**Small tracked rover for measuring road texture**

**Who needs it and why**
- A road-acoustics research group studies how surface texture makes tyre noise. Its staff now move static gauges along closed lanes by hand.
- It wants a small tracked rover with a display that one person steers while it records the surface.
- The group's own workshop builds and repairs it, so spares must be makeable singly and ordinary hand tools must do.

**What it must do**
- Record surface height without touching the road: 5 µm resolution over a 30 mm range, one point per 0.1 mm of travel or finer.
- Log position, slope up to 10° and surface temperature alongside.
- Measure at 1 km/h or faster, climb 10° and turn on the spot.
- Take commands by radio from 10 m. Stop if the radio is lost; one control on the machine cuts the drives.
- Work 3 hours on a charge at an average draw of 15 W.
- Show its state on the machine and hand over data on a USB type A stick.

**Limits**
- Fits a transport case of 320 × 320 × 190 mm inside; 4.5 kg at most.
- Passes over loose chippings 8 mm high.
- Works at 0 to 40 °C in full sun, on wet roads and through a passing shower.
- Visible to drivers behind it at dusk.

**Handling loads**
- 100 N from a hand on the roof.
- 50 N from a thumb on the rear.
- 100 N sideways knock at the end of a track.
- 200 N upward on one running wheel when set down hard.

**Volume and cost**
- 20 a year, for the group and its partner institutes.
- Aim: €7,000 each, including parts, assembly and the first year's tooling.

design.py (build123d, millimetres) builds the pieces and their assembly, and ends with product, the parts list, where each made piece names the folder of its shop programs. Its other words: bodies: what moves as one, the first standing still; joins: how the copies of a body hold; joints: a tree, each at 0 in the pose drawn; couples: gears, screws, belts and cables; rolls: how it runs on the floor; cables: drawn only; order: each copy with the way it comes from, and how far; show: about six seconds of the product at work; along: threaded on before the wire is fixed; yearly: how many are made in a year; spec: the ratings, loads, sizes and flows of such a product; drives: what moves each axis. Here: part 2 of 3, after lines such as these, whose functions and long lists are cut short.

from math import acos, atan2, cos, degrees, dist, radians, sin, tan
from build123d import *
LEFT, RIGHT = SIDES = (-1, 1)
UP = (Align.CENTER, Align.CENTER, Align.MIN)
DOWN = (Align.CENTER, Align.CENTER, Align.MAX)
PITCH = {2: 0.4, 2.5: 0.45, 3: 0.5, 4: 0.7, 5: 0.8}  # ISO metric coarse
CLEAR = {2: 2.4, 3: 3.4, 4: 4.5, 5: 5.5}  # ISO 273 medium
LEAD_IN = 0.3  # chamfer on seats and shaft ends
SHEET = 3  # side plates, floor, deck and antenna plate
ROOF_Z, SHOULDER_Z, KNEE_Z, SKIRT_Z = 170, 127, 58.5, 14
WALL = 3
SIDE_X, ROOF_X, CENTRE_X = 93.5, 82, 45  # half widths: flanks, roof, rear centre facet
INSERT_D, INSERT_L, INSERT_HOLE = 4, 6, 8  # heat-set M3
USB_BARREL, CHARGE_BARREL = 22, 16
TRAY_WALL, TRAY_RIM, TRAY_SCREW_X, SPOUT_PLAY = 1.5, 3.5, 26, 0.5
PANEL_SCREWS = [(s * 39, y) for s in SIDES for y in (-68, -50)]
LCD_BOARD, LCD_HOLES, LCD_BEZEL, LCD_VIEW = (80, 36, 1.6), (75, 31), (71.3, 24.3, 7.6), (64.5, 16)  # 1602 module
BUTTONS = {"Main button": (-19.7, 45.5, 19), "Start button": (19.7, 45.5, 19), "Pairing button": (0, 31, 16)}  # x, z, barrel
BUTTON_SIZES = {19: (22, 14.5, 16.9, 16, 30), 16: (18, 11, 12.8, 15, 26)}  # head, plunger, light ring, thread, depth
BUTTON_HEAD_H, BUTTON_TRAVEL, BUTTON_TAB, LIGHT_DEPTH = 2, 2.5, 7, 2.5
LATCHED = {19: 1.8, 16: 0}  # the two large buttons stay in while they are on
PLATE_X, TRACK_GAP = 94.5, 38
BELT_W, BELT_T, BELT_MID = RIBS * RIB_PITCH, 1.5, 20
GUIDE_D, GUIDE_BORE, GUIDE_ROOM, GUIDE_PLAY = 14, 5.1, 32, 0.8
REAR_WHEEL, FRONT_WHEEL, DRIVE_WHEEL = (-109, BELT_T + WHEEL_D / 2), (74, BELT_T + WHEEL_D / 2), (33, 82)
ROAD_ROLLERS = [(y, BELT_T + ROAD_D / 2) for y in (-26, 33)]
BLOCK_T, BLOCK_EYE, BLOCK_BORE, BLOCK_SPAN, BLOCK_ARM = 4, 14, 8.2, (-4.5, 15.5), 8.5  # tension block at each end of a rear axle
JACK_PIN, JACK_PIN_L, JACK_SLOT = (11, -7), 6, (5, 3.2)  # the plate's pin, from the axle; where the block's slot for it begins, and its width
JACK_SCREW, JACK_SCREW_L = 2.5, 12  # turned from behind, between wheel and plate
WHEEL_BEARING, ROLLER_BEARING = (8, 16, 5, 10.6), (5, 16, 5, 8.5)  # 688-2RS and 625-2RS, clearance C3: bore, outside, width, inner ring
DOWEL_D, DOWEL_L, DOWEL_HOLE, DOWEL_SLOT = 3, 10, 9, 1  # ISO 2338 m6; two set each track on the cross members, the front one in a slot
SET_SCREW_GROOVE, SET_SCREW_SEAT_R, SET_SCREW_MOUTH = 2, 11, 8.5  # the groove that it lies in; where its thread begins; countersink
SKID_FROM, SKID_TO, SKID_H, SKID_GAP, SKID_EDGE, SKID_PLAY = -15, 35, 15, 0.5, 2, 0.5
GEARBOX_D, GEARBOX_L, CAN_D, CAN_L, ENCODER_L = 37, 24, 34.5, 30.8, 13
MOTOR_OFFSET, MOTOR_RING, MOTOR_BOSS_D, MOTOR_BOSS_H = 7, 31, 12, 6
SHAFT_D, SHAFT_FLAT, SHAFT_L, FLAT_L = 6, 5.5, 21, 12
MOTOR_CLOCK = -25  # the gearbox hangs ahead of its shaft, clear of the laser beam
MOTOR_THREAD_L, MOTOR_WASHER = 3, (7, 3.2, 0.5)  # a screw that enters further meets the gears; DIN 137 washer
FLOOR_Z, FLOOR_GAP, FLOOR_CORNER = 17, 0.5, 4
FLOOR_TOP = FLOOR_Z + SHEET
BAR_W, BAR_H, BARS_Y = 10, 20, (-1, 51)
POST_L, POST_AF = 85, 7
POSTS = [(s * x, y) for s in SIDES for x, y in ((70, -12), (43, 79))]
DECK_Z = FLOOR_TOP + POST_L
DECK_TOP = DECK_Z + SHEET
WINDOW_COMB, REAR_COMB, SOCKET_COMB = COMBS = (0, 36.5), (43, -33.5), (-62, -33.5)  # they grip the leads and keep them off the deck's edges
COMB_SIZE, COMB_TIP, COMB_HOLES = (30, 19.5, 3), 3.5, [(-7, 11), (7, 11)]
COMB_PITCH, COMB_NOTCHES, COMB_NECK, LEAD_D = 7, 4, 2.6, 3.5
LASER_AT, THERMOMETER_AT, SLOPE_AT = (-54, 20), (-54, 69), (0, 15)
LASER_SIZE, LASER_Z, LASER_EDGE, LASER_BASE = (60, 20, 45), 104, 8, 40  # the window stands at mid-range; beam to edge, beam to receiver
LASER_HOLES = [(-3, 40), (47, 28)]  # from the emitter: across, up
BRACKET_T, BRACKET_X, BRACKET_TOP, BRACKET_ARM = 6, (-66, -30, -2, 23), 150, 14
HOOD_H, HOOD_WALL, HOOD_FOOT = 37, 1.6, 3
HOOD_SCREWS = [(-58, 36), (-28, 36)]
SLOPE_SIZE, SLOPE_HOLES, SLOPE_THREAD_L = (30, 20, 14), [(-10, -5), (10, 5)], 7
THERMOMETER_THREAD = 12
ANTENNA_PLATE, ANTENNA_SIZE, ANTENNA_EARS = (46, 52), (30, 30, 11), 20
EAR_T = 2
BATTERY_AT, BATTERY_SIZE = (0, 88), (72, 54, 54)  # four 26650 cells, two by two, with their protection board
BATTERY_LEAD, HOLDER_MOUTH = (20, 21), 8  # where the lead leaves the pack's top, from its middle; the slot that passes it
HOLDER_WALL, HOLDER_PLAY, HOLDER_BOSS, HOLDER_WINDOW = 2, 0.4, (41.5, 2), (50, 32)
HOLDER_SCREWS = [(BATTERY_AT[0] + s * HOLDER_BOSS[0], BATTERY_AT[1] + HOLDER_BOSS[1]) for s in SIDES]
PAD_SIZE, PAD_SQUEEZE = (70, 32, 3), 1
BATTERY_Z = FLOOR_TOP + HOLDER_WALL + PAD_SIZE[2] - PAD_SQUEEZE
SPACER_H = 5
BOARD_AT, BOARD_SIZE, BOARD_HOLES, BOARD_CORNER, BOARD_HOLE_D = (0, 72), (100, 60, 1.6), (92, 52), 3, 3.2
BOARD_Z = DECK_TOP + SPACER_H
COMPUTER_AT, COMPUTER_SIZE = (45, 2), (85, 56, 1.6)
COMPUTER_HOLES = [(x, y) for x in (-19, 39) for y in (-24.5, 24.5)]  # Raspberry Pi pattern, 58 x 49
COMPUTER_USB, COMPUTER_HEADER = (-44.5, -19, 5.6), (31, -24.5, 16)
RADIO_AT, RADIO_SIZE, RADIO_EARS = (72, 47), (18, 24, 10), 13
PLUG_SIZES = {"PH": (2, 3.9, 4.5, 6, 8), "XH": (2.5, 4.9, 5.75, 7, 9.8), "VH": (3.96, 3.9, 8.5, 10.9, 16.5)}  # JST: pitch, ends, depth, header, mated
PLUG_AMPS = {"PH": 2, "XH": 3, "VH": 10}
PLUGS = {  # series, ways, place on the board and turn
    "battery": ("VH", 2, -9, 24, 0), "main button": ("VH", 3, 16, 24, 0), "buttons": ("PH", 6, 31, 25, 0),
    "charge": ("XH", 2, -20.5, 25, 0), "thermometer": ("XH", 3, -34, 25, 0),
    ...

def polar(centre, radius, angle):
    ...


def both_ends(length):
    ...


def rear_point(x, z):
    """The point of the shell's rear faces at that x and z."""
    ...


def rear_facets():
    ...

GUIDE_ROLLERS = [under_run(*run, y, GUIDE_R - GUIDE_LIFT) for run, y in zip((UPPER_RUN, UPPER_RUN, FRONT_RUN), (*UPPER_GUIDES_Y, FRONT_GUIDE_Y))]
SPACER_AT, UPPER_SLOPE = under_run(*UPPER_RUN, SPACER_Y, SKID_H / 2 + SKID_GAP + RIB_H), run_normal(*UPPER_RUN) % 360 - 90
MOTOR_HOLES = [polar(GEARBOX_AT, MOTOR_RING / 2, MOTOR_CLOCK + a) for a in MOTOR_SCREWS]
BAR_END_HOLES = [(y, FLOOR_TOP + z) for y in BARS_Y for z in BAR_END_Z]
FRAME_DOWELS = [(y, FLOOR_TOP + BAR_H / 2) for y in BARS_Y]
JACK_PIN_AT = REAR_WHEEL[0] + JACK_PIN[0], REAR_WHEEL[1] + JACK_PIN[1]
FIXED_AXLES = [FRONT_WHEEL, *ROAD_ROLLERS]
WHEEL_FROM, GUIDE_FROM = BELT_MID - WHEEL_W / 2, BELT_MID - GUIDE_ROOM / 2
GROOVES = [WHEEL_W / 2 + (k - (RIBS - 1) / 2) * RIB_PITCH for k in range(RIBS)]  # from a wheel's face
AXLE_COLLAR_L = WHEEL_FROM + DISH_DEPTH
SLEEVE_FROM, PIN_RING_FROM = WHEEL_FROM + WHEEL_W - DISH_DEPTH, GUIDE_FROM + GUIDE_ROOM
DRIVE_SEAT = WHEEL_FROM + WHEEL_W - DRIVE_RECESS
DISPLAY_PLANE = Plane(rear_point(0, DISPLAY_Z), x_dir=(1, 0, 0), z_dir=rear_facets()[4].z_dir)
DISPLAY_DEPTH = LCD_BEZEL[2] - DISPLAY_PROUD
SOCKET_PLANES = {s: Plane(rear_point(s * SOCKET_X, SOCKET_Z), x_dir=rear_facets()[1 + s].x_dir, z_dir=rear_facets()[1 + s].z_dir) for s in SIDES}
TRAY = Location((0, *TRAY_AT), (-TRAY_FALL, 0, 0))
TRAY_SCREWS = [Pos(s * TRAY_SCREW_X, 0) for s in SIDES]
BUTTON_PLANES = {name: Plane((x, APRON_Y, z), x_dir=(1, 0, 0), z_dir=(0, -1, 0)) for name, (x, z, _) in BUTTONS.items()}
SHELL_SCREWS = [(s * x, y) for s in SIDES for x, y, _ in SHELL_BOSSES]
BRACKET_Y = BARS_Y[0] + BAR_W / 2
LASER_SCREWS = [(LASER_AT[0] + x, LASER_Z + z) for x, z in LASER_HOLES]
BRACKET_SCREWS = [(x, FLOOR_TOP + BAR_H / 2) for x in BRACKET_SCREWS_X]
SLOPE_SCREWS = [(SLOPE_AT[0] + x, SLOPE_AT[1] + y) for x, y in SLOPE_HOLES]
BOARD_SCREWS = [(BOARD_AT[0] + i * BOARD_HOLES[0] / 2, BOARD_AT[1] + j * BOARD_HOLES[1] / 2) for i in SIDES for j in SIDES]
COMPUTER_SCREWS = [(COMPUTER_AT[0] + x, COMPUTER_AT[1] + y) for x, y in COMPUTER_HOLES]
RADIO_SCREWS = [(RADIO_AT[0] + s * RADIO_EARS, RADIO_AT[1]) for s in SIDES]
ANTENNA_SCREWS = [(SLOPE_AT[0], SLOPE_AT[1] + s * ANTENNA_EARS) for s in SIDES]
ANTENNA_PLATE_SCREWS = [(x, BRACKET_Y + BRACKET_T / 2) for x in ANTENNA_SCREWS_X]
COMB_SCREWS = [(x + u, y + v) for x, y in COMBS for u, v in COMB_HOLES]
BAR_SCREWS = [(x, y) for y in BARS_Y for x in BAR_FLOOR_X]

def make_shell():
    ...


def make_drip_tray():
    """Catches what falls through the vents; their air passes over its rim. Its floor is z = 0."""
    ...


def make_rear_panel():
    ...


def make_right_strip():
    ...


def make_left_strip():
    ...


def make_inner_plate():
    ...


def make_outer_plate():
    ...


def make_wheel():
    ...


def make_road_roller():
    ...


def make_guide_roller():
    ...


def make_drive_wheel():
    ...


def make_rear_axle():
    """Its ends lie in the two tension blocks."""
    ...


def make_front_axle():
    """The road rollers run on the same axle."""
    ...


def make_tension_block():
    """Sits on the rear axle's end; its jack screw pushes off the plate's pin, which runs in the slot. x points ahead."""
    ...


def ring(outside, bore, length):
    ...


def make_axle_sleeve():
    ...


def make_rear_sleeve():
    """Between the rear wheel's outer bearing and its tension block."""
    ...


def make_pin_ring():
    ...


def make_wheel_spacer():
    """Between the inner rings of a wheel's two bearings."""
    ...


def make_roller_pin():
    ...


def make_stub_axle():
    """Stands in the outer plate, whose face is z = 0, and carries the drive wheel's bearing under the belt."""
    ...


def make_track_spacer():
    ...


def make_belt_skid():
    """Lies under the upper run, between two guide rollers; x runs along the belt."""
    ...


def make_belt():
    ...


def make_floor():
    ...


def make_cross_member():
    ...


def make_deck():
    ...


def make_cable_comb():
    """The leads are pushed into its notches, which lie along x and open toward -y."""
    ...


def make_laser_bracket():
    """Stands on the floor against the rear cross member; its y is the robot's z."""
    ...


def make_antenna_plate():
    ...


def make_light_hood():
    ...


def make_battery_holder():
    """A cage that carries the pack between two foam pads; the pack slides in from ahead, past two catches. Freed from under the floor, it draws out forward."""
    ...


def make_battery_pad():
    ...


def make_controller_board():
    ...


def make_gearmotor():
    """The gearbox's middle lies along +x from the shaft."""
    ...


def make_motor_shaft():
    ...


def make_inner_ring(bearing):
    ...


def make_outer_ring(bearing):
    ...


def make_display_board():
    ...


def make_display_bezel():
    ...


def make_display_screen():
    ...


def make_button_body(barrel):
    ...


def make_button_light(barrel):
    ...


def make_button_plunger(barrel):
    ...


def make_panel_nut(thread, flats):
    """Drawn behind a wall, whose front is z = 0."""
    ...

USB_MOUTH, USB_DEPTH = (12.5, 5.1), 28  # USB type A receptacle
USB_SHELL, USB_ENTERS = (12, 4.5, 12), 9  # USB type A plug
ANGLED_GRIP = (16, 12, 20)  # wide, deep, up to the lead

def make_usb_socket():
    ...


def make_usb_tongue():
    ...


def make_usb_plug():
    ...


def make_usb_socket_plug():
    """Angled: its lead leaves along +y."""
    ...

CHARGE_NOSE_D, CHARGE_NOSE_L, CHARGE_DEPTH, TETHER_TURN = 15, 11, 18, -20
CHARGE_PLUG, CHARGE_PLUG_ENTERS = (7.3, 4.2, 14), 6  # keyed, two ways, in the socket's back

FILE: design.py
def make_charge_socket():
    with BuildPart() as socket:
        with Locations((0, 0, 1)):
            Cylinder(20 / 2, 1.5, align=UP)
            Cylinder(CHARGE_BARREL / 2, 12, align=DOWN)
        Cylinder(CHARGE_NOSE_D / 2, CHARGE_NOSE_L, align=UP)
        Cylinder(CHARGE_BARREL / 2 - 2, CHARGE_DEPTH, align=DOWN)
        with Locations((0, 0, CHARGE_NOSE_L)):  # mouth with two pins
            Cylinder(6, 9, align=DOWN, mode=Mode.SUBTRACT)
            with Locations((-3, 0, -2), (3, 0, -2)):
                Cylinder(1, 7, align=DOWN)
        with Locations((0, 0, -CHARGE_DEPTH)):
            Box(CHARGE_PLUG[0] + 0.1, CHARGE_PLUG[1] + 0.1, CHARGE_PLUG_ENTERS, align=UP, mode=Mode.SUBTRACT)
            with Locations((0, CHARGE_PLUG[1] / 2, 0)):
                Box(2.1, 1.7, CHARGE_PLUG_ENTERS, align=UP, mode=Mode.SUBTRACT)
    return socket.part


def make_charge_socket_plug():
    with BuildPart() as plug:
        Box(*CHARGE_PLUG, align=DOWN)
        with Locations((0, CHARGE_PLUG[1] / 2, 0)):
            Box(2, 1.6, CHARGE_PLUG[2], align=DOWN)  # key
    return plug.part


def make_charge_cap():
    with BuildPart() as cap:
        with Locations((0, 0, 2.5)):
            Cylinder(20 / 2, 11, align=UP)
        fillet(cap.edges().sort_by(Axis.Z)[-1], 1.5)
        with Locations((0, 0, 13.5)):
            Cylinder(7, 0.5, align=DOWN, mode=Mode.SUBTRACT)
        Cylinder(21 / 2, 1, align=UP)  # eye under the flange
        with BuildSketch(Plane.YZ):  # tether
            with Locations((10, 4.5)):
                SlotOverall(20, 9)
                SlotOverall(18, 7, mode=Mode.SUBTRACT)
            Rectangle(18, 30, mode=Mode.SUBTRACT)
        extrude(amount=2, both=True)
        Cylinder(CHARGE_NOSE_D / 2, CHARGE_NOSE_L, align=UP, mode=Mode.SUBTRACT)
        Cylinder(CHARGE_BARREL / 2, 1, align=UP, mode=Mode.SUBTRACT)
    return cap.part


LASER_GLAND = (10, LASER_SIZE[1] / 2 + 6, 34)


def make_laser_sensor():
    """The beam leaves the origin downward; the receiver looks at it from +x."""
    wide, thick, high = LASER_SIZE
    with BuildPart() as sensor:
        with BuildSketch(Plane.XZ):
            with Locations((wide / 2 - LASER_EDGE, high / 2)):
                RectangleRounded(wide, high, 3)
            with Locations(*LASER_HOLES):
                Circle(CLEAR[3] / 2, mode=Mode.SUBTRACT)
        extrude(amount=thick / 2, both=True)
        Cylinder(3, 1, align=UP, mode=Mode.SUBTRACT)
        with Locations((LASER_BASE, 0, 0)):
            Box(16, 12, 1, align=UP, mode=Mode.SUBTRACT)
        with Locations(Plane(LASER_GLAND, z_dir=(0, 1, 0))):
            Cylinder(4, 6, align=DOWN)
    return sensor.part


def make_inclinometer():
    with BuildPart() as case:
        with BuildSketch():
            RectangleRounded(*SLOPE_SIZE[:2], 2)
        extrude(amount=SLOPE_SIZE[2])
        with Locations(*SLOPE_HOLES):
            Cylinder(3 / 2, SLOPE_THREAD_L, align=UP, mode=Mode.SUBTRACT)
        Cylinder(3.5, SLOPE_SIZE[2] + 4, align=UP)  # cable gland
    return case.part


THERMOMETER_L = 22


def make_thermometer():
    """Its shoulder stands on the floor, z = 0; the lens looks down."""
    with BuildPart() as head:
        Cylinder(7.5, THERMOMETER_L, align=UP)
        Cylinder(THERMOMETER_THREAD / 2, 6, align=DOWN)
        with Locations((0, 0, -6)):
            Cylinder(3.5, 2, align=UP, mode=Mode.SUBTRACT)
    return head.part


def eared_case(size, ears):
    """A potted case with a screw ear at each end of its x."""
    with BuildPart() as case:
        with BuildSketch():
            SlotCenterToCenter(2 * ears, 7)
            with GridLocations(2 * ears, 0, 2, 1):
                Circle(CLEAR[3] / 2, mode=Mode.SUBTRACT)
        extrude(amount=EAR_T)
        with BuildSketch():
            RectangleRounded(*size[:2], 3)
        extrude(amount=size[2])
        fillet(case.edges().group_by(Axis.Z)[-1], 1.5)
    return case.part


def make_antenna():
    return eared_case(ANTENNA_SIZE, ANTENNA_EARS)


def make_radio():
    return eared_case(RADIO_SIZE, RADIO_EARS)


def make_battery():
    with BuildPart() as pack:
        Box(*BATTERY_SIZE, align=UP)
        fillet(pack.edges().filter_by(Axis.X), 6)
    return pack.part


def make_computer():
    top = COMPUTER_SIZE[2]
    with BuildPart() as computer:
        with BuildSketch():
            RectangleRounded(*COMPUTER_SIZE[:2], 3)
            with Locations(*COMPUTER_HOLES):
                Circle(2.75 / 2, mode=Mode.SUBTRACT)
        extrude(amount=top)
        for x, y, *size in ((-36, -19, 17, 14.5, 16), (-36, -1, 17, 14.5, 16), (-34, 17.7, 21, 16, 13.5),  # USB, USB, network
                            (10, -24.5, 51, 5, 8.5), (15, -3, 14, 14, 8), (10.5, 23, 15, 11, 6), (32, 25.5, 7.5, 5.5, 3),  # header, cooled processor, video, supply
                            (*COMPUTER_HEADER[:2], 8, 5, COMPUTER_HEADER[2])):  # plug on the header
            with Locations((x, y, top)):
                Box(*size, align=UP)
        with Locations(COMPUTER_USB):
            Box(18, 12.1, 4.6, mode=Mode.SUBTRACT)
    return computer.part


def make_plug(series, ways):
    """A keyed header with its plug in it."""
    pitch, ends, deep, header, mated = PLUG_SIZES[series]
    with BuildPart() as plug:
        Box((ways - 1) * pitch + ends, deep, header, align=UP)
        Box((ways - 1) * pitch + ends - 0.8, deep - 1.6, mated, align=UP)
        with Locations((0, -deep / 2, header)):
            with GridLocations((ways - 1) * pitch, 0, 2, 1):  # key slots
                Box(1, 1.6, 4, align=DOWN, mode=Mode.SUBTRACT)
    return plug.part


# ---------------------------------------------------------------- standard parts
HEADS = {"ISO7380": {2.5: (4.7, 1.4, 1.5), 3: (5.7, 1.65, 2), 4: (7.6, 2.2, 2.5), 5: (9.5, 2.75, 3)}, "ISO4762": {2: (3.8, 2, 1.5), 3: (5.5, 3, 2.5), 4: (7, 4, 3)}, "ISO7045": {5: (9.5, 3.7, 5)}}  # diameter, height, key


def make_screw(standard, size, length):
    head, high, key = HEADS[standard][size]
    with BuildPart() as screw:
        Cylinder(size / 2, length, align=DOWN)
        chamfer(screw.edges().sort_by(Axis.Z)[0], 0.12 * size)
        Cylinder(head / 2, high, align=UP)
        fillet(screw.edges().sort_by(Axis.Z)[-1], high * {"ISO7380": 0.85, "ISO4762": 0.1, "ISO7045": 0.55}[standard])
        with BuildSketch(Plane.XY.offset(high)):
            if standard == "ISO7045":
                Rectangle(key, key / 5)
                Rectangle(key / 5, key)
            else:
                RegularPolygon(key / 2, 6, major_radius=False)
        extrude(amount=-0.55 * high, mode=Mode.SUBTRACT)
    return screw.part


SET_SCREW_L = 6


def make_set_screw(size, length):
    with BuildPart() as screw:
        Cylinder(size / 2, length, align=DOWN)
        chamfer(screw.edges().sort_by(Axis.Z)[0], 0.12 * size)
        with BuildSketch():
            RegularPolygon({2.5: 1.3, 4: 2}[size] / 2, 6, major_radius=False)
        extrude(amount=-0.6 * size, mode=Mode.SUBTRACT)
    return screw.part


def make_dowel(length):
    with BuildPart() as dowel:
        Cylinder(DOWEL_D / 2, length, align=UP)
        chamfer(dowel.edges().filter_by(GeomType.CIRCLE), LEAD_IN)
    return dowel.part


def make_display_nut():
    with BuildPart() as nut:
        with BuildSketch():
            RegularPolygon(2, 6, major_radius=False)
            Circle(1, mode=Mode.SUBTRACT)
        extrude(amount=1.6)
    return nut.part


def make_insert():
    with BuildPart() as insert:
        Cylinder(INSERT_D / 2, INSERT_L, align=DOWN)
        Hole(3 / 2)
    return insert.part


def make_deck_post():
    with BuildPart() as post:
        with BuildSketch():
            RegularPolygon(POST_AF / 2, 6, major_radius=False, rotation=30)
        extrude(amount=POST_L)
        with Locations(*both_ends(POST_L)):
            Cylinder(4 / 2, 10, align=DOWN, mode=Mode.SUBTRACT)
    return post.part


# ---------------------------------------------------------------- places
def on_axle(side, at, along, outward=True, turn=90):
    """On the axle through at = (y, z), along from the inner plate's outer face; its x points turn degrees up from ahead."""
    return Plane((side * (PLATE_X + SHEET + along), *at), x_dir=(0, cos(radians(turn)), sin(radians(turn))), z_dir=(side if outward else -side, 0, 0)).location


def on_pin(side, k, along):
    """On the pin of guide roller k; the rearmost guide's pin has its head to the left on both tracks."""
    turned = (side, k) == (LEFT, 0)
    return on_axle(side, GUIDE_ROLLERS[k], TRACK_GAP - along if turned else along, outward=not turned, turn=0)


def in_track(side, along):
    """For what is drawn in the (y, z) of the robot."""
    return Plane.YZ.offset(side * (PLATE_X + SHEET + along)).location


def on_block(side, along):
    """On the rear axle, with x ahead and y up."""
    return in_track(side, along) * Pos(*REAR_WHEEL)


def on_skid(side):
    return in_track(side, BELT_MID) * Pos(*SPACER_AT) * Rot(0, 0, UPPER_SLOPE)


def from_below(x, y, z):
    return Location((x, y, z), (180, 0, 0))


def on_board(name):
    _, _, x, y, turn = PLUGS[name]
    return Location((BOARD_AT[0] + x, BOARD_AT[1] + y, BOARD_Z + BOARD_SIZE[2]), (0, 0, turn))


def plugs_of(series, ways):
    return [name for name, plug in PLUGS.items() if plug[:2] == (series, ways)]


WHEELS = (REAR_WHEEL, FRONT_WHEEL)
WHEEL_SEATS = (AXLE_COLLAR_L, SLEEVE_FROM - WHEEL_BEARING[2])
IDLERS = (*WHEELS, *ROAD_ROLLERS)
BLOCKS = (BLOCK_T / 2, TRACK_GAP - BLOCK_T / 2)
INSIDE, OUTSIDE = -SHEET, TRACK_GAP + SHEET  # where screw heads bear on the two plates
DISPLAY = DISPLAY_PLANE.offset(-DISPLAY_DEPTH).location
DISPLAY_SCREWS = [Pos(i * LCD_HOLES[0] / 2, j * LCD_HOLES[1] / 2) for i in SIDES for j in SIDES]
LASER = Pos(*LASER_AT, LASER_Z)
COMPUTER = Pos(*COMPUTER_AT, BOARD_Z)
USB_PLUG = COMPUTER * Plane(COMPUTER_USB, x_dir=(0, 1, 0), z_dir=(1, 0, 0)).offset(USB_ENTERS - USB_SHELL[2]).location
USB_SOCKET_PLUG = SOCKET_PLANES[RIGHT].offset(USB_ENTERS - USB_SHELL[2] - USB_DEPTH).location
CHARGE_SOCKET_PLUG = SOCKET_PLANES[LEFT].offset(CHARGE_PLUG_ENTERS - CHARGE_DEPTH).location
ANTENNA_Z = BRACKET_TOP + SHEET
INSERT_PLACES = [*(from_below(*p, FLOOR_TOP) for p in SHELL_SCREWS + PANEL_SCREWS + HOLDER_SCREWS), *(TRAY * p * from_below(0, 0, 0) for p in TRAY_SCREWS)]
STRIP_PLANES = {s: Plane(rear_point(s * CENTRE_X, KNEE_Z), x_dir=rear_facets()[4 + s].x_dir, z_dir=rear_facets()[4 + s].z_dir) for s in SIDES}

if __name__ == "__main__":
    inner_plate, outer_plate, belt, wheel, drive_wheel = make_inner_plate(), make_outer_plate(), make_belt(), make_wheel(), make_drive_wheel()
    road_roller, guide_roller, skid, track_spacer = make_road_roller(), make_guide_roller(), make_belt_skid(), make_track_spacer()
    rear_axle, front_axle, stub_axle, roller_pin = make_rear_axle(), make_front_axle(), make_stub_axle(), make_roller_pin()
    axle_sleeve, rear_sleeve, pin_ring, wheel_spacer = make_axle_sleeve(), make_rear_sleeve(), make_pin_ring(), make_wheel_spacer()
    block, jack_screw, jack_pin, frame_dowel = make_tension_block(), make_set_screw(JACK_SCREW, JACK_SCREW_L), make_dowel(JACK_PIN_L), make_dowel(DOWEL_L)
    cross_member, post, battery_pad, comb = make_cross_member(), make_deck_post(), make_battery_pad(), make_cable_comb()
    motor, shaft, set_screw, insert, display_nut = make_gearmotor(), make_motor_shaft(), make_set_screw(4, SET_SCREW_L), make_insert(), make_display_nut()
    wheel_inner, wheel_outer = make_inner_ring(WHEEL_BEARING), make_outer_ring(WHEEL_BEARING)
    roller_inner, roller_outer = make_inner_ring(ROLLER_BEARING), make_outer_ring(ROLLER_BEARING)
    washer, motor_washer, board_spacer, computer_spacer = ring(10, 5.3, 1), ring(*MOTOR_WASHER), ring(6, 3.2, SPACER_H), ring(5, 2.7, SPACER_H)
    m3x5, m3x6, m3x8, m3x10 = (make_screw("ISO7380", 3, n) for n in (5, 6, 8, 10))
    m4x8, m4x10, m4x16, m2_5x10 = (make_screw("ISO7380", *n) for n in ((4, 8), (4, 10), (4, 16), (2.5, 10)))
    cap_m2x12, cap_m3x25, cap_m4x8 = (make_screw("ISO4762", *n) for n in ((2, 12), (3, 25), (4, 8)))
    m5x12, pan_m5x12 = make_screw("ISO7380", 5, 12), make_screw("ISO7045", 5, 12)
    ph4, ph6, vh2, vh3 = (make_plug(*n) for n in (("PH", 4), ("PH", 6), ("VH", 2), ("VH", 3)))
    xh2, xh3, xh4, xh5, xh6 = (make_plug("XH", n) for n in (2, 3, 4, 5, 6))
    wheel_bearings = [on_axle(s, p, a) for s in SIDES for p in IDLERS for a in WHEEL_SEATS]
    roller_bearings = [on_axle(s, DRIVE_WHEEL, DRIVE_SEAT, False) for s in SIDES]
    main, start, pairing = (plane.location for plane in BUTTON_PLANES.values())
    charge, usb = (plane.location for plane in SOCKET_PLANES.values())

    assembly = Compound(children=[
        Pos(0, 0, FLOOR_Z) * make_floor(),  # Floor-1
        *[Pos(0, y, FLOOR_TOP) * cross_member for y in BARS_Y],  # Cross member
        Pos(0, 0, 0) * make_shell(),  # Shell-1
        TRAY * make_drip_tray(),  # Drip tray-1
        *[TRAY * p * from_below(0, 0, -TRAY_WALL) * m3x6 for p in TRAY_SCREWS],  # Tray screw
        Pos(0, 0, 0) * make_rear_panel(),  # Rear panel-1
        STRIP_PLANES[LEFT].location * make_left_strip(),  # Left strip-1
        STRIP_PLANES[RIGHT].location * make_right_strip(),  # Right strip-1

        *[in_track(s, -SHEET / 2) * Pos(0, 0, -SHEET / 2) * inner_plate for s in SIDES],  # Inner plate
        *[in_track(s, TRACK_GAP + SHEET / 2) * Pos(0, 0, -SHEET / 2) * outer_plate for s in SIDES],  # Outer plate
        *[in_track(s, BELT_MID) * belt for s in SIDES],  # Belt
        *[on_axle(s, DRIVE_WHEEL, INSIDE, turn=MOTOR_CLOCK) * motor for s in SIDES],  # Gearmotor
        *[on_axle(s, DRIVE_WHEEL, INSIDE) * shaft for s in SIDES],  # Motor shaft
        *[on_axle(s, DRIVE_WHEEL, WHEEL_FROM) * drive_wheel for s in SIDES],  # Drive wheel
        *[on_axle(s, DRIVE_WHEEL, WHEEL_FROM + GROOVES[SET_SCREW_GROOVE]) * Plane.YZ.offset(SHAFT_FLAT - SHAFT_D / 2 + SET_SCREW_L).location * set_screw for s in SIDES],  # Set screw
        *[on_axle(s, DRIVE_WHEEL, TRACK_GAP, False, 0) * stub_axle for s in SIDES],  # Stub axle
        *[on_axle(s, p, WHEEL_FROM) * wheel for s in SIDES for p in WHEELS],  # Wheel
        *[on_axle(s, REAR_WHEEL, 0) * rear_axle for s in SIDES],  # Rear axle
        *[on_axle(s, FRONT_WHEEL, 0) * front_axle for s in SIDES],  # Front axle
        *[on_axle(s, p, 0) * front_axle for s in SIDES for p in ROAD_ROLLERS],  # Road axle
        *[on_axle(s, p, SLEEVE_FROM) * axle_sleeve for s in SIDES for p in FIXED_AXLES],  # Axle sleeve
        *[on_axle(s, REAR_WHEEL, SLEEVE_FROM) * rear_sleeve for s in SIDES],  # Rear sleeve
        *[on_block(s, a) * Pos(0, 0, -BLOCK_T / 2) * block for s in SIDES for a in BLOCKS],  # Tension block
        *[on_block(s, a) * Location((JACK_PIN[0] - DOWEL_D / 2 - JACK_SCREW_L, JACK_PIN[1], 0), (0, -90, 0)) * jack_screw for s in SIDES for a in BLOCKS],  # Jack screw
        *[on_axle(s, JACK_PIN_AT, a, a < 0) * jack_pin for s in SIDES for a in (INSIDE, OUTSIDE)],  # Jack pin
        *[on_axle(s, p, 0, False) * frame_dowel for s in SIDES for p in FRAME_DOWELS],  # Frame dowel
        *[on_axle(s, p, WHEEL_SEATS[0] + WHEEL_BEARING[2]) * wheel_spacer for s in SIDES for p in IDLERS],  # Wheel spacer
        *[place * wheel_inner for place in wheel_bearings],  # Wheel bearing inner
        *[place * wheel_outer for place in wheel_bearings],  # Wheel bearing outer
        *[on_pin(s, k, 0) * roller_pin for s in SIDES for k in range(3)],  # Roller pin
        *[on_pin(s, k, PIN_RING_FROM) * pin_ring for s in SIDES for k in range(3)],  # Pin ring
        *[on_axle(s, p, WHEEL_FROM) * road_roller for s in SIDES for p in ROAD_ROLLERS],  # Road roller
        *[on_pin(s, k, GUIDE_FROM + GUIDE_PLAY / 2) * guide_roller for s in SIDES for k in range(3)],  # Guide roller
        *[place * roller_inner for place in roller_bearings],  # Roller bearing inner
        *[place * roller_outer for place in roller_bearings],  # Roller bearing outer
        *[on_axle(s, SPACER_AT, 0, turn=UPPER_SLOPE) * track_spacer for s in SIDES],  # Track spacer
        *[on_skid(s) * skid for s in SIDES],  # Belt skid
        *[on_skid(s) * Plane.XZ.offset(SKID_H / 2).location * m3x10 for s in SIDES],  # Skid screw
        *[on_axle(s, p, 0) * motor_washer for s in SIDES for p in MOTOR_HOLES],  # Motor washer
        *[on_axle(s, p, MOTOR_WASHER[2]) * m3x6 for s in SIDES for p in MOTOR_HOLES],  # Motor screw
        *[on_axle(s, p, 0) * m4x10 for s in SIDES for p in BAR_END_HOLES],  # Frame screw
        *[on_axle(s, p, a, a > 0) * m3x8 for s in SIDES for a in (INSIDE, OUTSIDE) for p in GUIDE_ROLLERS],  # Pin screw
        *[on_axle(s, p, a, a > 0) * m4x8 for s in SIDES for a in (INSIDE, OUTSIDE) for p in ROAD_ROLLERS],  # Road axle screw
        *[on_axle(s, SPACER_AT, a, a > 0) * m4x10 for s in SIDES for a in (INSIDE, OUTSIDE)],  # Spacer screw
        *[on_axle(s, REAR_WHEEL, OUTSIDE + 1) * pan_m5x12 for s in SIDES],  # Rear axle screw
        *[on_axle(s, REAR_WHEEL, INSIDE, False) * m5x12 for s in SIDES],  # Rear inner screw
        *[on_axle(s, REAR_WHEEL, OUTSIDE) * washer for s in SIDES],  # Rear axle washer
        *[on_axle(s, FRONT_WHEEL, a, a > 0) * cap_m4x8 for s in SIDES for a in (INSIDE, OUTSIDE)],  # Front axle screw
        *[on_axle(s, DRIVE_WHEEL, OUTSIDE) * cap_m4x8 for s in SIDES],  # Stub screw

        *[from_below(*p, FLOOR_Z) * m4x10 for p in BAR_SCREWS + POSTS],  # Floor screw
        *[Pos(*p, FLOOR_TOP) * post for p in POSTS],  # Deck post
        Pos(0, 0, DECK_Z) * make_deck(),  # Deck-1
        *[Pos(*p, DECK_TOP) * m4x10 for p in POSTS],  # Deck screw
        *[Pos(*p, DECK_Z - COMB_SIZE[2]) * comb for p in COMBS],  # Cable comb
        *[from_below(*p, DECK_Z - COMB_SIZE[2]) * m3x6 for p in COMB_SCREWS],  # Comb screw
        Plane.XZ.offset(-BRACKET_Y - BRACKET_T).location * make_laser_bracket(),  # Laser bracket-1
        *[Plane((x, BRACKET_Y - BAR_W, z), z_dir=(0, -1, 0)).location * m4x16 for x, z in BRACKET_SCREWS],  # Bracket screw
        LASER * make_laser_sensor(),  # Laser sensor-1
        *[Plane((x, LASER_AT[1] + LASER_SIZE[1] / 2, z), z_dir=(0, 1, 0)).location * cap_m3x25 for x, z in LASER_SCREWS],  # Laser screw
        Pos(0, 0, FLOOR_TOP) * make_light_hood(),  # Light hood-1
        *[Pos(*p, FLOOR_TOP + HOOD_FOOT) * m3x6 for p in HOOD_SCREWS],  # Hood screw
        Pos(*SLOPE_AT, FLOOR_TOP) * make_inclinometer(),  # Inclinometer-1
        *[from_below(*p, FLOOR_Z) * m3x8 for p in SLOPE_SCREWS],  # Inclinometer screw
        Pos(*THERMOMETER_AT, FLOOR_TOP) * make_thermometer(),  # Thermometer-1
        Pos(*THERMOMETER_AT, FLOOR_TOP) * make_panel_nut(THERMOMETER_THREAD, 15),  # Thermometer nut-1
        Pos(0, 0, BRACKET_TOP) * make_antenna_plate(),  # Antenna plate-1
        *[Pos(*p, ANTENNA_Z) * m3x8 for p in ANTENNA_PLATE_SCREWS],  # Antenna plate screw
        Location((*SLOPE_AT, ANTENNA_Z), (0, 0, 90)) * make_antenna(),  # Antenna-1
        *[Pos(*p, ANTENNA_Z + EAR_T) * m3x5 for p in ANTENNA_SCREWS],  # Antenna screw
        Pos(*BATTERY_AT, BATTERY_Z) * make_battery(),  # Battery-1
        Pos(*BATTERY_AT, FLOOR_TOP) * make_battery_holder(),  # Battery holder-1
        *[Pos(*BATTERY_AT, z) * battery_pad for z in (FLOOR_TOP + HOLDER_WALL, BATTERY_Z + BATTERY_SIZE[2] - PAD_SQUEEZE)],  # Battery pad
        *[from_below(*p, FLOOR_Z) * m3x8 for p in HOLDER_SCREWS],  # Holder screw
        Pos(*BOARD_AT, BOARD_Z) * make_controller_board(),  # Controller board-1
        *[Pos(*p, DECK_TOP) * board_spacer for p in BOARD_SCREWS],  # Board spacer
        *[Pos(*p, BOARD_Z + BOARD_SIZE[2]) * m3x10 for p in BOARD_SCREWS],  # Board screw
        *[on_board(n) * vh2 for n in plugs_of("VH", 2)],  # Power plug
        *[on_board(n) * vh3 for n in plugs_of("VH", 3)],  # Three-way power plug
        *[on_board(n) * xh2 for n in plugs_of("XH", 2)],  # Two-way plug
        *[on_board(n) * xh3 for n in plugs_of("XH", 3)],  # Three-way plug
        *[on_board(n) * xh4 for n in plugs_of("XH", 4)],  # Four-way plug
        *[on_board(n) * xh5 for n in plugs_of("XH", 5)],  # Five-way plug
        *[on_board(n) * xh6 for n in plugs_of("XH", 6)],  # Six-way plug
        *[on_board(n) * ph4 for n in plugs_of("PH", 4)],  # Small four-way plug
        *[on_board(n) * ph6 for n in plugs_of("PH", 6)],  # Small six-way plug
        COMPUTER * make_computer(),  # Computer-1
        *[Pos(*p, DECK_TOP) * computer_spacer for p in COMPUTER_SCREWS],  # Computer spacer
        *[Pos(*p, BOARD_Z + COMPUTER_SIZE[2]) * m2_5x10 for p in COMPUTER_SCREWS],  # Computer screw
        USB_PLUG * make_usb_plug(),  # USB plug-1
        Pos(*RADIO_AT, DECK_TOP) * make_radio(),  # Radio receiver-1
        *[Pos(*p, DECK_TOP + EAR_T) * m3x5 for p in RADIO_SCREWS],  # Radio screw

        DISPLAY * make_display_board(),  # Display board-1
        DISPLAY * make_display_bezel(),  # Display bezel-1
        DISPLAY * make_display_screen(),  # Display screen-1
        *[DISPLAY_PLANE.location * p * cap_m2x12 for p in DISPLAY_SCREWS],  # Display screw
        *[DISPLAY * p * from_below(0, 0, -LCD_BOARD[2]) * display_nut for p in DISPLAY_SCREWS],  # Display nut
        main * make_button_body(19),  # Main button-1
        main * make_button_light(19),  # Main button light-1
        main * Pos(0, 0, -LATCHED[19]) * make_button_plunger(19),  # Main button plunger-1
        main * make_panel_nut(19, 22),  # Main button nut-1
        start * make_button_body(19),  # Start button-1
        start * make_button_light(19),  # Start button light-1
        start * Pos(0, 0, -LATCHED[19]) * make_button_plunger(19),  # Start button plunger-1
        start * make_panel_nut(19, 22),  # Start button nut-1
        pairing * make_button_body(16),  # Pairing button-1
        pairing * make_button_light(16),  # Pairing button light-1

        pairing * make_button_plunger(16),  # Pairing button plunger-1
        pairing * make_panel_nut(16, 18),  # Pairing button nut-1
        usb * make_usb_socket(),  # USB socket-1
        usb * make_usb_tongue(),  # USB socket tongue-1
        usb * Rot(0, 0, 30) * make_panel_nut(USB_BARREL, 25),  # USB socket nut-1
        USB_SOCKET_PLUG * make_usb_socket_plug(),  # USB socket plug-1
        charge * make_charge_socket(),  # Charge socket-1
        charge * Rot(0, 0, TETHER_TURN) * make_charge_cap(),  # Charge socket cap-1
        charge * make_panel_nut(CHARGE_BARREL, 19),  # Charge socket nut-1
        CHARGE_SOCKET_PLUG * make_charge_socket_plug(),  # Charge socket plug-1
        *[place * insert for place in INSERT_PLACES],  # Insert
        *[from_below(*p, FLOOR_Z) * m3x8 for p in SHELL_SCREWS + PANEL_SCREWS],  # Cover screw
    ])


# ---------------------------------------------------------------- product
def copies(name, count):
    return [f"{name}-{k + 1}" for k in range(count)]


def of(side, name, count=1):
    """The copies of a piece on one track; the left ones come first."""
    return copies(name, 2 * count)[count:] if side == RIGHT else copies(name, count)


def made(name, material, finish):
    return {name: {"folder": name.lower().replace(" ", "_"), "material": material, "finish": finish}}


def bought(name, sold_as, finish, material=None, grams=None, threads=()):
    return {name: {"bought": sold_as, "finish": finish, **({"material": material, "grams": grams} if material else {}), **({"threads": list(threads)} if threads else {})}}


def thread(size, start, end, male=False, pitch=None):
    return {"male": male, "d": size, "pitch": pitch or PITCH[size], "from": list(start), "to": list(end)}


def button_unit(name, action, light):
    barrel = BUTTONS[name][2]
    sold_as = f"vandal-proof switch M{barrel} x 1, {action}, with light ring 12 V 15 mA, contacts {5 if barrel == 19 else 3} A"
    return {**bought(name, sold_as, "stainless steel", "stainless steel 304", {19: 20.5, 16: 13.7}[barrel], [thread(barrel, (0, 0, 0), (0, 0, -BUTTON_SIZES[barrel][3]), True, 1)]),
            **bought(f"{name} light", sold_as, light, "PC", {19: 0.16, 16: 0.09}[barrel]), **bought(f"{name} plunger", sold_as, "stainless steel", "stainless steel 304", {19: 3.6, 16: 2}[barrel]),
            **panel_nut(name, sold_as, barrel)}


def panel_nut(name, sold_as, size):
    return bought(f"{name} nut", sold_as, "nickel", "nickel brass", round(size ** 2 / 120, 1), [thread(size, (0, 0, -WALL), (0, 0, -WALL - 3), pitch=1)])


def put(names, way, travel):
    return {"put": [names] if isinstance(names, str) else names, "from": list(way), "travel": travel}


def group(name, first, *steps):
    return {"group": name, "steps": [{"put": [first] if isinstance(first, str) else first}, *steps]}


def lead(d, finish, *corners):
    """A cable along straight runs between the corners, with bends of 3.2 diameters' radius."""
    corners = [Vector(p) for p in corners]
    ways = [(b - a).normalized() for a, b in zip(corners, corners[1:])]
    through = [(corners[0], ways[0])]
    for corner, before, after in zip(corners[1:], ways, ways[1:]):
        run = 3.2 * d * tan(radians(before.get_angle(after)) / 2)
        through += [(corner - before * run, before), (corner + after * run, after)]
    through.append((corners[-1], ways[-1]))
    return {"d": d, "finish": finish, "through": [["frame", [round(v, 2) for v in p], [round(v, 3) for v in way]] for p, way in through]}


def spot(place, *point):
    return (place * Pos(*point)).position


def from_plug(name, height, aside=0):
    """The first run of a lead: out of its plug, straight up to that height."""
    top = spot(on_board(name), aside, 0, PLUG_SIZES[PLUGS[name][0]][4])
    return top, Vector(top.X, top.Y, height)


def through_comb(comb, notch, top, bottom):
    """The upright run of a lead through one of a comb's notches."""
    x = comb[0] + (notch - (COMB_NOTCHES - 1) / 2) * COMB_PITCH
    return Vector(x, comb[1], top), Vector(x, comb[1], bottom)


def rear_lead(finish, plug, aside, notch, joins_at, bottom, *end):
    """Over the computer, from y = joins_at in line with its notch, and down through the rear comb."""
    down = through_comb(REAR_COMB, notch, LANE_Z, bottom)
    return lead(LEAD_D, finish, *from_plug(plug, LANE_Z, aside), (down[0].X, joins_at, LANE_Z), *down, *end)


def to_button(name, ahead, tab=(0, 0)):
    """The last run of a lead, onto one of a button's tabs."""
    end = spot(BUTTON_PLANES[name].location, *tab, -BUTTON_SIZES[BUTTONS[name][2]][4] - BUTTON_TAB)
    return end + Vector(0, ahead, 0), end


def motor_lead(side, name, notch):
    end = spot(on_axle(side, DRIVE_WHEEL, INSIDE, turn=MOTOR_CLOCK), MOTOR_OFFSET + 11, 0, -GEARBOX_L - CAN_L - 9.5)
    return lead(LEAD_D, "black rubber", *from_plug(name, 138), *through_comb(WINDOW_COMB, notch, 138, 92), (side * 14, end.Y, end.Z), end)


LANE_Z = 147  # the leads to the rear comb
BATTERY_TOP = Vector(BATTERY_AT[0] + BATTERY_LEAD[0], BATTERY_AT[1] + BATTERY_LEAD[1], BATTERY_Z + BATTERY_SIZE[2])
ABOVE, BELOW, AHEAD, BEHIND = (0, 0, 1), (0, 0, -1), (0, 1, 0), (0, -1, 0)
TRAY_DOWN = -Plane(TRAY).z_dir
TRACKS = {LEFT: "left", RIGHT: "right"}
MOTOR = "DC motor with 37 mm spur gearbox 70:1, 12 V, 150 rpm free, 0.35 N m at 130 rpm and 0.9 A, Hall encoder of 64 counts for 3.5 to 20 V"
WHEEL_BEARING_UNIT = "deep-groove ball bearing 688-2RS C3, 8 x 16 x 5, sealed and greased for life"
ROLLER_BEARING_UNIT = "deep-groove ball bearing 625-2RS C3, 5 x 16 x 5, sealed and greased for life"
DISPLAY_UNIT = "character display 16 x 2, white on blue, 80 x 36, I2C, 5 V 30 mA"
USB_UNIT = "USB 3.0 type A panel socket, metal, M22 x 1, feed-through with a type A socket behind"
CHARGE_UNIT = "panel socket for the charger, 2 poles, 24 V 5 A, M16 x 1, with tethered cap and a keyed header behind"
THERMOMETER_UNIT = "infrared thermometer head M12 x 1, 5 V 10 mA, -20 to 200 C"
PLUG_PIECES = {("VH", 2): "Power plug", ("VH", 3): "Three-way power plug", ("XH", 2): "Two-way plug", ("XH", 3): "Three-way plug", ("XH", 4): "Four-way plug",
               ("XH", 5): "Five-way plug", ("XH", 6): "Six-way plug", ("PH", 4): "Small four-way plug", ("PH", 6): "Small six-way plug"}
INSERTS = {"Shell-1": copies("Insert", 4) + copies("Insert", 12)[10:], "Rear panel-1": copies("Insert", 8)[4:], "Battery holder-1": copies("Insert", 10)[8:]}
PLUG_COPIES = [c for kind, name in PLUG_PIECES.items() for c in copies(name, len(plugs_of(*kind)))]


def idlers(side):
    """What the belt turns on one track: name, axis, copy and the outer rings pressed into it."""
    wheels, roads, guides = of(side, "Wheel", 2), of(side, "Road roller", 2), of(side, "Guide roller", 3)
    outers = of(side, "Wheel bearing outer", 8)
    return [*((f"{TRACKS[side]} {n}", IDLERS[k], (wheels + roads)[k], outers[2 * k:2 * k + 2]) for k, n in enumerate(("rear wheel", "front wheel", "road roller 1", "road roller 2"))),
            *((f"{TRACKS[side]} guide roller {k + 1}", p, guides[k], []) for k, p in enumerate(GUIDE_ROLLERS))]


def driven(side):
    return f"{TRACKS[side]} drive", DRIVE_WHEEL, of(side, "Drive wheel")[0], of(side, "Roller bearing outer")


def bearing(outer):
    return [outer, outer.replace("outer", "inner")]


def track_steps(side):
    """The inner plate takes its motor and axles aside, goes onto the cross members' dowels, and is then filled from outside."""
    out, back, name = (side, 0, 0), (-side, 0, 0), TRACKS[side]
    pins, rings, pin_screws, road_screws = of(side, "Roller pin", 3), of(side, "Pin ring", 3), of(side, "Pin screw", 6), of(side, "Road axle screw", 4)
    blocks, jack_screws, jack_pins = (of(side, n, 2) for n in ("Tension block", "Jack screw", "Jack pin"))
    ends = [of(side, "Spacer screw", 2), of(side, "Rear inner screw") + of(side, "Rear axle screw"), of(side, "Front axle screw", 2)]
    _, _, drive_wheel, (drive_bearing,) = driven(side)
    turned = side == LEFT  # this track's rearmost guide pin takes its roller and ring before it is screwed on
    steps = [
        group(f"{name} skid", of(side, "Belt skid"), put(of(side, "Track spacer"), out, 40), put(of(side, "Skid screw"), (0, *polar((0, 0), 1, UPPER_SLOPE - 90)), 15)),
        *([group("turned guide", pins[0], put("Guide roller-1", back, 40), put(rings[0], back, 10))] if turned else []),
        group(f"{name} rear axle", blocks[0], put(jack_screws[0], BEHIND, 20), put(of(side, "Rear axle"), out, 10)),
        group(f"{name} side", of(side, "Inner plate"), put(jack_pins[0], out, 10), put(of(side, "Gearmotor") + of(side, "Motor shaft"), back, 30),
              put(of(side, "Motor washer", 4), out, 25), put(of(side, "Motor screw", 4), out, 25),
              put(f"@{name} skid", out, 20), put(f"@{name} rear axle", out, 20), *([put("@turned guide", out, 20)] if turned else []),
              put(pins[turned:] + of(side, "Front axle") + of(side, "Road axle", 2), out, 20),
              put(pin_screws[:3] + road_screws[:2] + [e[0] for e in ends], back, 20)),
        put(of(side, "Frame dowel", 2), out, 15), put(f"@{name} side", out, 90), put(of(side, "Frame screw", 4), out, 55),
        group(f"{name} drive wheel", drive_wheel, put(bearing(drive_bearing), out, 20)),
        put(f"@{name} drive wheel", out, 45), put(of(side, "Set screw"), ABOVE, 30)]
    for (joint, _, copy, outers), spacer in zip(idlers(side), of(side, "Wheel spacer", 4)):
        steps += [group(joint, copy, put(bearing(outers[0]), back, 12), put(spacer, out, 35), put(bearing(outers[1]), out, 12)), put(f"@{joint}", out, 45)]
    return [*steps, put(of(side, "Guide roller", 3)[turned:], out, 45), put(of(side, "Axle sleeve", 3) + of(side, "Rear sleeve") + rings[turned:], out, 15),
            group(f"{name} outer block", blocks[1], put(jack_screws[1], BEHIND, 20)), put(f"@{name} outer block", out, 10),
            put(of(side, "Belt"), out, 40), put(of(side, "Stub axle"), out, 25),
            group(f"{name} outer plate", of(side, "Outer plate"), put(jack_pins[1], back, 10)), put(f"@{name} outer plate", out, 10), put(of(side, "Rear axle washer"), out, 10),
            put(pin_screws[3:] + road_screws[2:] + [e[1] for e in ends] + of(side, "Stub screw"), out, 20)]


def through_wall(plane, unit, nut):
    return [put([f"{n}-1" for n in unit], plane.z_dir, 45), put(f"{nut}-1", -plane.z_dir, 40)]


def plug_behind(side, name):
    """Through the rear panel's opening, across, and into the back of that side's socket."""
    return {"put": [f"{name}-1"], "path": [list(-12 * SOCKET_PLANES[side].z_dir), [-side * 45, 0, 0], [0, -80, 0]]}


# Supply and signals:
#   13.2 V pack (LiFePO4 4S, 4 Ah, own protection) -> battery lead -> 5 A fuse -> main button -> 13.2 V rail, 4.5 A at most; the main button cuts the drives
#   13.2 V rail -> two DRV8871 bridges, each limited to 1.6 A, which brake by shorting the windings -> motor leads (2 cores of 0.35 mm2)
#   13.2 V rail -> 0.5 A resettable fuse -> filter -> laser lead, 0.25 A; each of its two RS-422 pairs passes a TVS array at the plug
#   13.2 V rail -> 0.2 A resettable fuse -> lamps of the three buttons, 15 mA each; the main button's lamp returns by a link to the pairing button's ground
#   5 V, 2 A, from a step-down converter -> computer lead 1.5 A, whose fifth core is the serial line's ground; the computer feeds the USB lead
#   5 V -> 0.5 A resettable fuse -> display, antenna, radio and thermometer leads, and both encoders through the motor leads (4 cores), 0.14 A in all
#   3.3 V, 0.1 A, from a regulator -> controller, the buffers that take the encoders' 5 V signals, RS-422 receiver and inclinometer lead
#   pairing button -> controller, and through the radio lead's fourth core -> the receiver's bind input; the controller stops the bridges when the radio falls silent
#   charger, 14.6 V 1.5 A -> charge socket -> charge lead -> 2 A fuse and 5 A blocking diode -> pack
# All leads stay with the chassis: the shell carries none. Those to the rear panel have slack for 50 mm of its way; no lead comes near the laser's light.
CABLES = [
    motor_lead(LEFT, "left motor", 0), motor_lead(RIGHT, "right motor", 3),
    lead(LEAD_D, "black rubber", *from_plug("thermometer", 144), *through_comb(WINDOW_COMB, 2, 144, 90), (-10, 62, 90), (*THERMOMETER_AT, 90), (*THERMOMETER_AT, FLOOR_TOP + THERMOMETER_L)),
    lead(4, "red rubber", *from_plug("battery", 146), (BATTERY_TOP.X, BATTERY_TOP.Y, 146), BATTERY_TOP),
    rear_lead("grey rubber", "inclinometer", 0, 0, 30, 91, (*SLOPE_AT, 75), (*SLOPE_AT, FLOOR_TOP + SLOPE_SIZE[2] + 4)),
    rear_lead("red rubber", "main button", 0, 1, 55, 82, (-20, -22, 70), *to_button("Main button", 18)),
    rear_lead("grey rubber", "buttons", -4, 2, 62, 73, (0, -20, 58), *to_button("Pairing button", 24)),
    rear_lead("grey rubber", "buttons", 4, 3, 66, 66, *to_button("Start button", 26)),
    lead(1.5, "black rubber", *reversed(to_button("Pairing button", 14, (-4, 0))), *to_button("Main button", 10, (0, -4.75))),
    lead(LEAD_D, "red rubber", *from_plug("charge", 152), (-77, 50, 152), (-77, -8, 152), *through_comb(SOCKET_COMB, 0, 124, 70),
         *(spot(CHARGE_SOCKET_PLUG, 0, 0, -CHARGE_PLUG[2] - ahead) for ahead in (16, 0))),
    lead(3, "black rubber", *from_plug("antenna", ANTENNA_Z + 3), (-9, SLOPE_AT[1] + ANTENNA_SIZE[0] / 2, ANTENNA_Z + 3)),
    lead(3.5, "black rubber", *from_plug("laser", LASER_Z + LASER_GLAND[2]), spot(LASER, *LASER_GLAND) + Vector(0, 6, 0), spot(LASER, *LASER_GLAND)),
    lead(3, "grey rubber", *from_plug("display", 146), (-71, 60, 146), (-71, -3, 146), (-5, -3, 146), (-5, -6, 126), spot(DISPLAY, -31.5, 6.8, -31), spot(DISPLAY, -31.5, 6.8, -19.7)),
    lead(3, "red rubber", *from_plug("computer", 141), spot(COMPUTER, *COMPUTER_HEADER[:2], 141 - BOARD_Z), spot(COMPUTER, *COMPUTER_HEADER[:2], COMPUTER_SIZE[2] + COMPUTER_HEADER[2])),
    lead(2.5, "grey rubber", *from_plug("radio", 138), (RADIO_AT[0], 71, 138), (RADIO_AT[0], 71, DECK_TOP + 5), (RADIO_AT[0], RADIO_AT[1] + RADIO_SIZE[1] / 2, DECK_TOP + 5)),
    lead(LEAD_D, "blue rubber", spot(USB_PLUG, 0, 0, -28), spot(USB_PLUG, 0, 0, -40), *through_comb(SOCKET_COMB, 2, spot(USB_PLUG, 0, 0, 0).Z, 88), (-20, -14, 94), (50, -14, 94),
         *(spot(USB_SOCKET_PLUG, 0, ANGLED_GRIP[2] + up, -ANGLED_GRIP[1] / 2) for up in (14, 0))),
]

product = {
    "name": "Surface drone, a tracked road-texture profiler",
    "yearly": 20,
    "pieces": {
        **made("Shell", "PA12", "#a2a6ac plastic"), **made("Rear panel", "PA12", "#999da2 plastic"),
        **made("Left strip", "PET", "#eef1f6 plastic"), **made("Right strip", "PET", "#eef1f6 plastic"),  # prismatic reflective film
        **made("Inner plate", "aluminium 6061-T6", "black anodised"), **made("Outer plate", "aluminium 6061-T6", "black anodised"),
        **made("Wheel", "acetal (POM)", "black plastic"), **made("Road roller", "acetal (POM)", "black plastic"),
        **made("Guide roller", "PA12", "white plastic"), **made("Belt skid", "PA12", "black plastic"), **made("Drive wheel", "aluminium 6061-T6", "aluminium"),
        **{k: v for n in ("Rear axle", "Front axle", "Stub axle", "Roller pin", "Axle sleeve", "Rear sleeve", "Pin ring", "Wheel spacer", "Track spacer") for k, v in made(n, "stainless steel 303", "stainless steel").items()},
        "Road axle": made("Front axle", "stainless steel 303", "stainless steel")["Front axle"], **made("Tension block", "aluminium 6061-T6", "black anodised"),
        **{k: v for n in ("Floor", "Cross member", "Deck", "Laser bracket", "Antenna plate") for k, v in made(n, "aluminium 6061-T6", "aluminium").items()},
        **made("Light hood", "PA12", "black plastic"), **made("Cable comb", "PA12", "black plastic"), **made("Drip tray", "PA12", "black plastic"),
        **made("Battery holder", "PA12", "#a2a6ac plastic"), **made("Battery pad", "foam", "black"),
        **made("Controller board", "FR4", "green"),
        **bought("Belt", "endless ribbed belt 12 PJ 560, ISO 9982, smooth back, elastic, 80 N at 1% stretch, heat-resistant", "#2c2e30 rubber", "rubber EPDM", 47),
        **bought("Gearmotor", MOTOR, "zinc steel", "steel", 198, [thread(3, (*polar((MOTOR_OFFSET, 0), MOTOR_RING / 2, a), 0), (*polar((MOTOR_OFFSET, 0), MOTOR_RING / 2, a), -MOTOR_THREAD_L)) for a in range(0, 360, 60)]),
        **bought("Motor shaft", MOTOR, "steel", "steel", 7),
        **bought("Wheel bearing inner", WHEEL_BEARING_UNIT, "steel", "steel", 1.2), **bought("Wheel bearing outer", WHEEL_BEARING_UNIT, "steel", "steel", 2.8),
        **bought("Roller bearing inner", ROLLER_BEARING_UNIT, "steel", "steel", 1.3), **bought("Roller bearing outer", ROLLER_BEARING_UNIT, "steel", "steel", 3.7),
        **bought("Laser sensor", "laser triangulation sensor, range 80 to 130 mm, 2 um, 10 kHz, class 2, RS-422, 9 to 30 V 3 W", "black paint", "aluminium", 130),
        **bought("Inclinometer", "inclination sensor, two axes, 15 deg, 0.01 deg, I2C, 3.3 V 10 mA", "blue paint", "aluminium", 25, [thread(3, (*p, 0), (*p, SLOPE_THREAD_L)) for p in SLOPE_HOLES]),
        **bought("Thermometer", THERMOMETER_UNIT, "stainless steel", "stainless steel 304", 25, [thread(THERMOMETER_THREAD, (0, 0, 0), (0, 0, -6), True, 1)]),
        **panel_nut("Thermometer", THERMOMETER_UNIT, THERMOMETER_THREAD),
        **bought("Antenna", "satellite receiver with patch antenna, UART, 5 V 50 mA", "black plastic", "ABS", 25),
        **bought("Radio receiver", "radio receiver 2.4 GHz with inner aerial, PPM, bind input (3.3 V, held low for 3 s), 5 V 30 mA", "black plastic", "ABS", 8),
        **bought("Battery", "battery pack LiFePO4 4S 26650, 13.2 V 4 Ah 10 A, with protection, balancer and thermistor", "blue plastic", "lithium cells", 400),
        **bought("Computer", "single-board computer 85 x 56, with heat sink, 5 V 5 W", "green", "glass-filled epoxy board", 50),
        **bought("USB plug", "type A plug, straight, moulded on one end of a USB 3.0 patch lead, 2 A", "black plastic", "pvc", 7),
        **bought("USB socket plug", "type A plug, angled up, moulded on the other end of a USB 3.0 patch lead, 2 A", "black plastic", "pvc", 6),
        **bought("Charge socket plug", "keyed crimp plug, 2 ways, 3 A", "white plastic", "PA6", 0.6),
        **{k: v for (series, ways), n in PLUG_PIECES.items()
           for k, v in bought(n, f"JST {series} connector, {ways} ways, header and plug, {PLUG_AMPS[series]} A", "white plastic", "PA6", round((0.15 if series == "PH" else 0.3) * ways + (series == "VH"), 1)).items()},
        **bought("Display board", DISPLAY_UNIT, "green", "glass-filled epoxy board", 14.8), **bought("Display bezel", DISPLAY_UNIT, "black", "mild steel", 8),
        **bought("Display screen", DISPLAY_UNIT, "#1433d0, lit", "glass and acrylic light guide", 15.2),
        **button_unit("Main button", "latching", "#22f09a, lit"), **button_unit("Start button", "latching", "#22f09a, lit"), **button_unit("Pairing button", "momentary", "#3c405c plastic"),
        **bought("USB socket", USB_UNIT, "stainless steel", "stainless steel 304", 28, [thread(USB_BARREL, (0, 0, 0), (0, 0, -16), True, 1)]),
        **bought("USB socket tongue", USB_UNIT, "blue plastic", "PBT", 0.3), **panel_nut("USB socket", USB_UNIT, USB_BARREL),
        **bought("Charge socket", CHARGE_UNIT, "nickel", "nickel brass", 14, [thread(CHARGE_BARREL, (0, 0, 0), (0, 0, -11), True, 1)]),
        **bought("Charge socket cap", CHARGE_UNIT, "black rubber", "rubber", 2.5), **panel_nut("Charge socket", CHARGE_UNIT, CHARGE_BARREL),
        **bought("Deck post", "hexagon standoff M4 x 85, female-female, 7 across flats, brass", "brass", "brass", 29, [thread(4, (0, 0, 0), (0, 0, 10)), thread(4, (0, 0, POST_L), (0, 0, POST_L - 10))]),
        **bought("Board spacer", "round spacer M3 x 5, bore 3.2, outside 6, nylon", "natural white nylon", "pa6", 0.12),
        **bought("Computer spacer", "round spacer M2.5 x 5, bore 2.7, outside 5, nylon", "natural white nylon", "pa6", 0.08),
        **bought("Insert", "INSERT M3x6", "brass"), **bought("Front axle screw", "ISO4762 M4x8", "blackened steel"), **bought("Stub screw", "ISO4762 M4x8", "blackened steel"),
        **bought("Pin screw", "ISO7380 M3x8", "blackened steel"), **bought("Road axle screw", "ISO7380 M4x8", "blackened steel"), **bought("Jack pin", "ISO2338 3x6", "blackened steel"),
        **{k: v for sold_as, names in {
            "ISO7380 M2.5x10": ["Computer screw"], "ISO7380 M3x5": ["Antenna screw", "Radio screw"], "ISO7380 M3x6": ["Motor screw", "Hood screw", "Comb screw", "Tray screw"],
            "ISO7380 M3x8": ["Cover screw", "Antenna plate screw", "Holder screw", "Inclinometer screw"], "ISO7380 M3x10": ["Skid screw", "Board screw"],
            "ISO7380 M4x10": ["Frame screw", "Floor screw", "Deck screw", "Spacer screw"], "ISO7380 M4x16": ["Bracket screw"], "ISO4762 M2x12": ["Display screw"],
            "ISO4762 M3x25": ["Laser screw"], "ISO7045 M5x12": ["Rear axle screw"], "ISO7380 M5x12": ["Rear inner screw"], "ISO7089 M5": ["Rear axle washer"], "DIN137 M3": ["Motor washer"],
            "ISO4026 M4x6": ["Set screw"], "ISO4026 M2.5x12": ["Jack screw"], "ISO2338 3x10": ["Frame dowel"], "ISO4032 M2": ["Display nut"]}.items() for n in names for k, v in bought(n, sold_as, "stainless steel").items()},
    },
    "bodies": {
        "frame": ["Floor-1"],
        **{driven(s)[0]: [driven(s)[2], *driven(s)[3], *of(s, "Motor shaft"), *of(s, "Set screw")] for s in SIDES},
        **{name: [copy, *outers] for s in SIDES for name, _, copy, outers in idlers(s)},
        **{name.lower(): [f"{name} plunger-1"] for name in BUTTONS}},
    "joins": [
        *([outer, copy, "press"] for s in SIDES for _, _, copy, outers in (driven(s), *idlers(s)) for outer in outers),
        *([dowel, bar, "press"] for s in SIDES for dowel, bar in zip(of(s, "Frame dowel", 2), copies("Cross member", 2))),
        *([pin, plate, "press"] for s in SIDES for pin, plate in zip(of(s, "Jack pin", 2), of(s, "Inner plate") + of(s, "Outer plate"))),
        ["Battery-1", "Battery holder-1", "snap"],
        *([insert, piece, "press"] for piece, inserts in INSERTS.items() for insert in inserts),  # knurled and set in hot
        *([plug, "Controller board-1", "solder"] for plug in PLUG_COPIES),  # only the header is soldered, and the lead's plug pulls out of it
        ["Left strip-1", "Shell-1", "glue"], ["Right strip-1", "Shell-1", "glue"], *([pad, "Battery holder-1", "glue"] for pad in copies("Battery pad", 2)),  # self-adhesive
        ["USB plug-1", "Computer-1", "press"], *([f"{n} socket plug-1", f"{n} socket-1", "press"] for n in ("USB", "Charge")),  # plugged in, and held by the sockets' springs
        ["USB socket tongue-1", "USB socket-1", "press"], *([f"{name} light-1", f"{name}-1", "press"] for name in BUTTONS)],  # these come fixed in their bought units
    "joints": [
        *({"name": name, "type": "hinge", "on": "frame", "moves": name, "at": [s * (PLATE_X + SHEET + BELT_MID), *at], "axis": [-1, 0, 0]} for s in SIDES for name, at, _, _ in (driven(s), *idlers(s))),
        *({"name": name.lower(), "type": "slide", "on": "frame", "moves": name.lower(), "at": list(plane.origin), "axis": [0, 1, 0],
           "range": [round(end - LATCHED[BUTTONS[name][2]], 2) for end in (0, BUTTON_TRAVEL)]} for name, plane in BUTTON_PLANES.items())],
    # Stretched by 0.8% they pull 60 N a run. Wedged in the drive wheel's 67 degrees they pass 30 N even damp and dusty (friction 0.15): the motor's peak
    "couples": [{"follows": name, "drive": driven(s)[0], "between": [copy, driven(s)[2]], "belt": of(s, "Belt")[0]} for s in SIDES for name, _, copy, _ in idlers(s)],
    # 130 rpm give 1.14 km/h; the peak is that of the bridges' 1.6 A; an encoder count is 0.033 mm of road
    "drives": [{"joint": driven(s)[0], "by": of(s, "Gearmotor") + of(s, "Motor shaft"), "rated": 0.35, "peak": 0.7, "speed": 780} for s in SIDES],
    # The belts, not the wheels, touch the road, and each side drives itself: run against each other, they turn the robot on the spot
    "rolls": {"along": [0, 1, 0], "wheels": [[name, copy] for s in SIDES for name, _, copy, _ in idlers(s)[:2]], "driven_by": "left rear wheel"},
    "cables": CABLES,
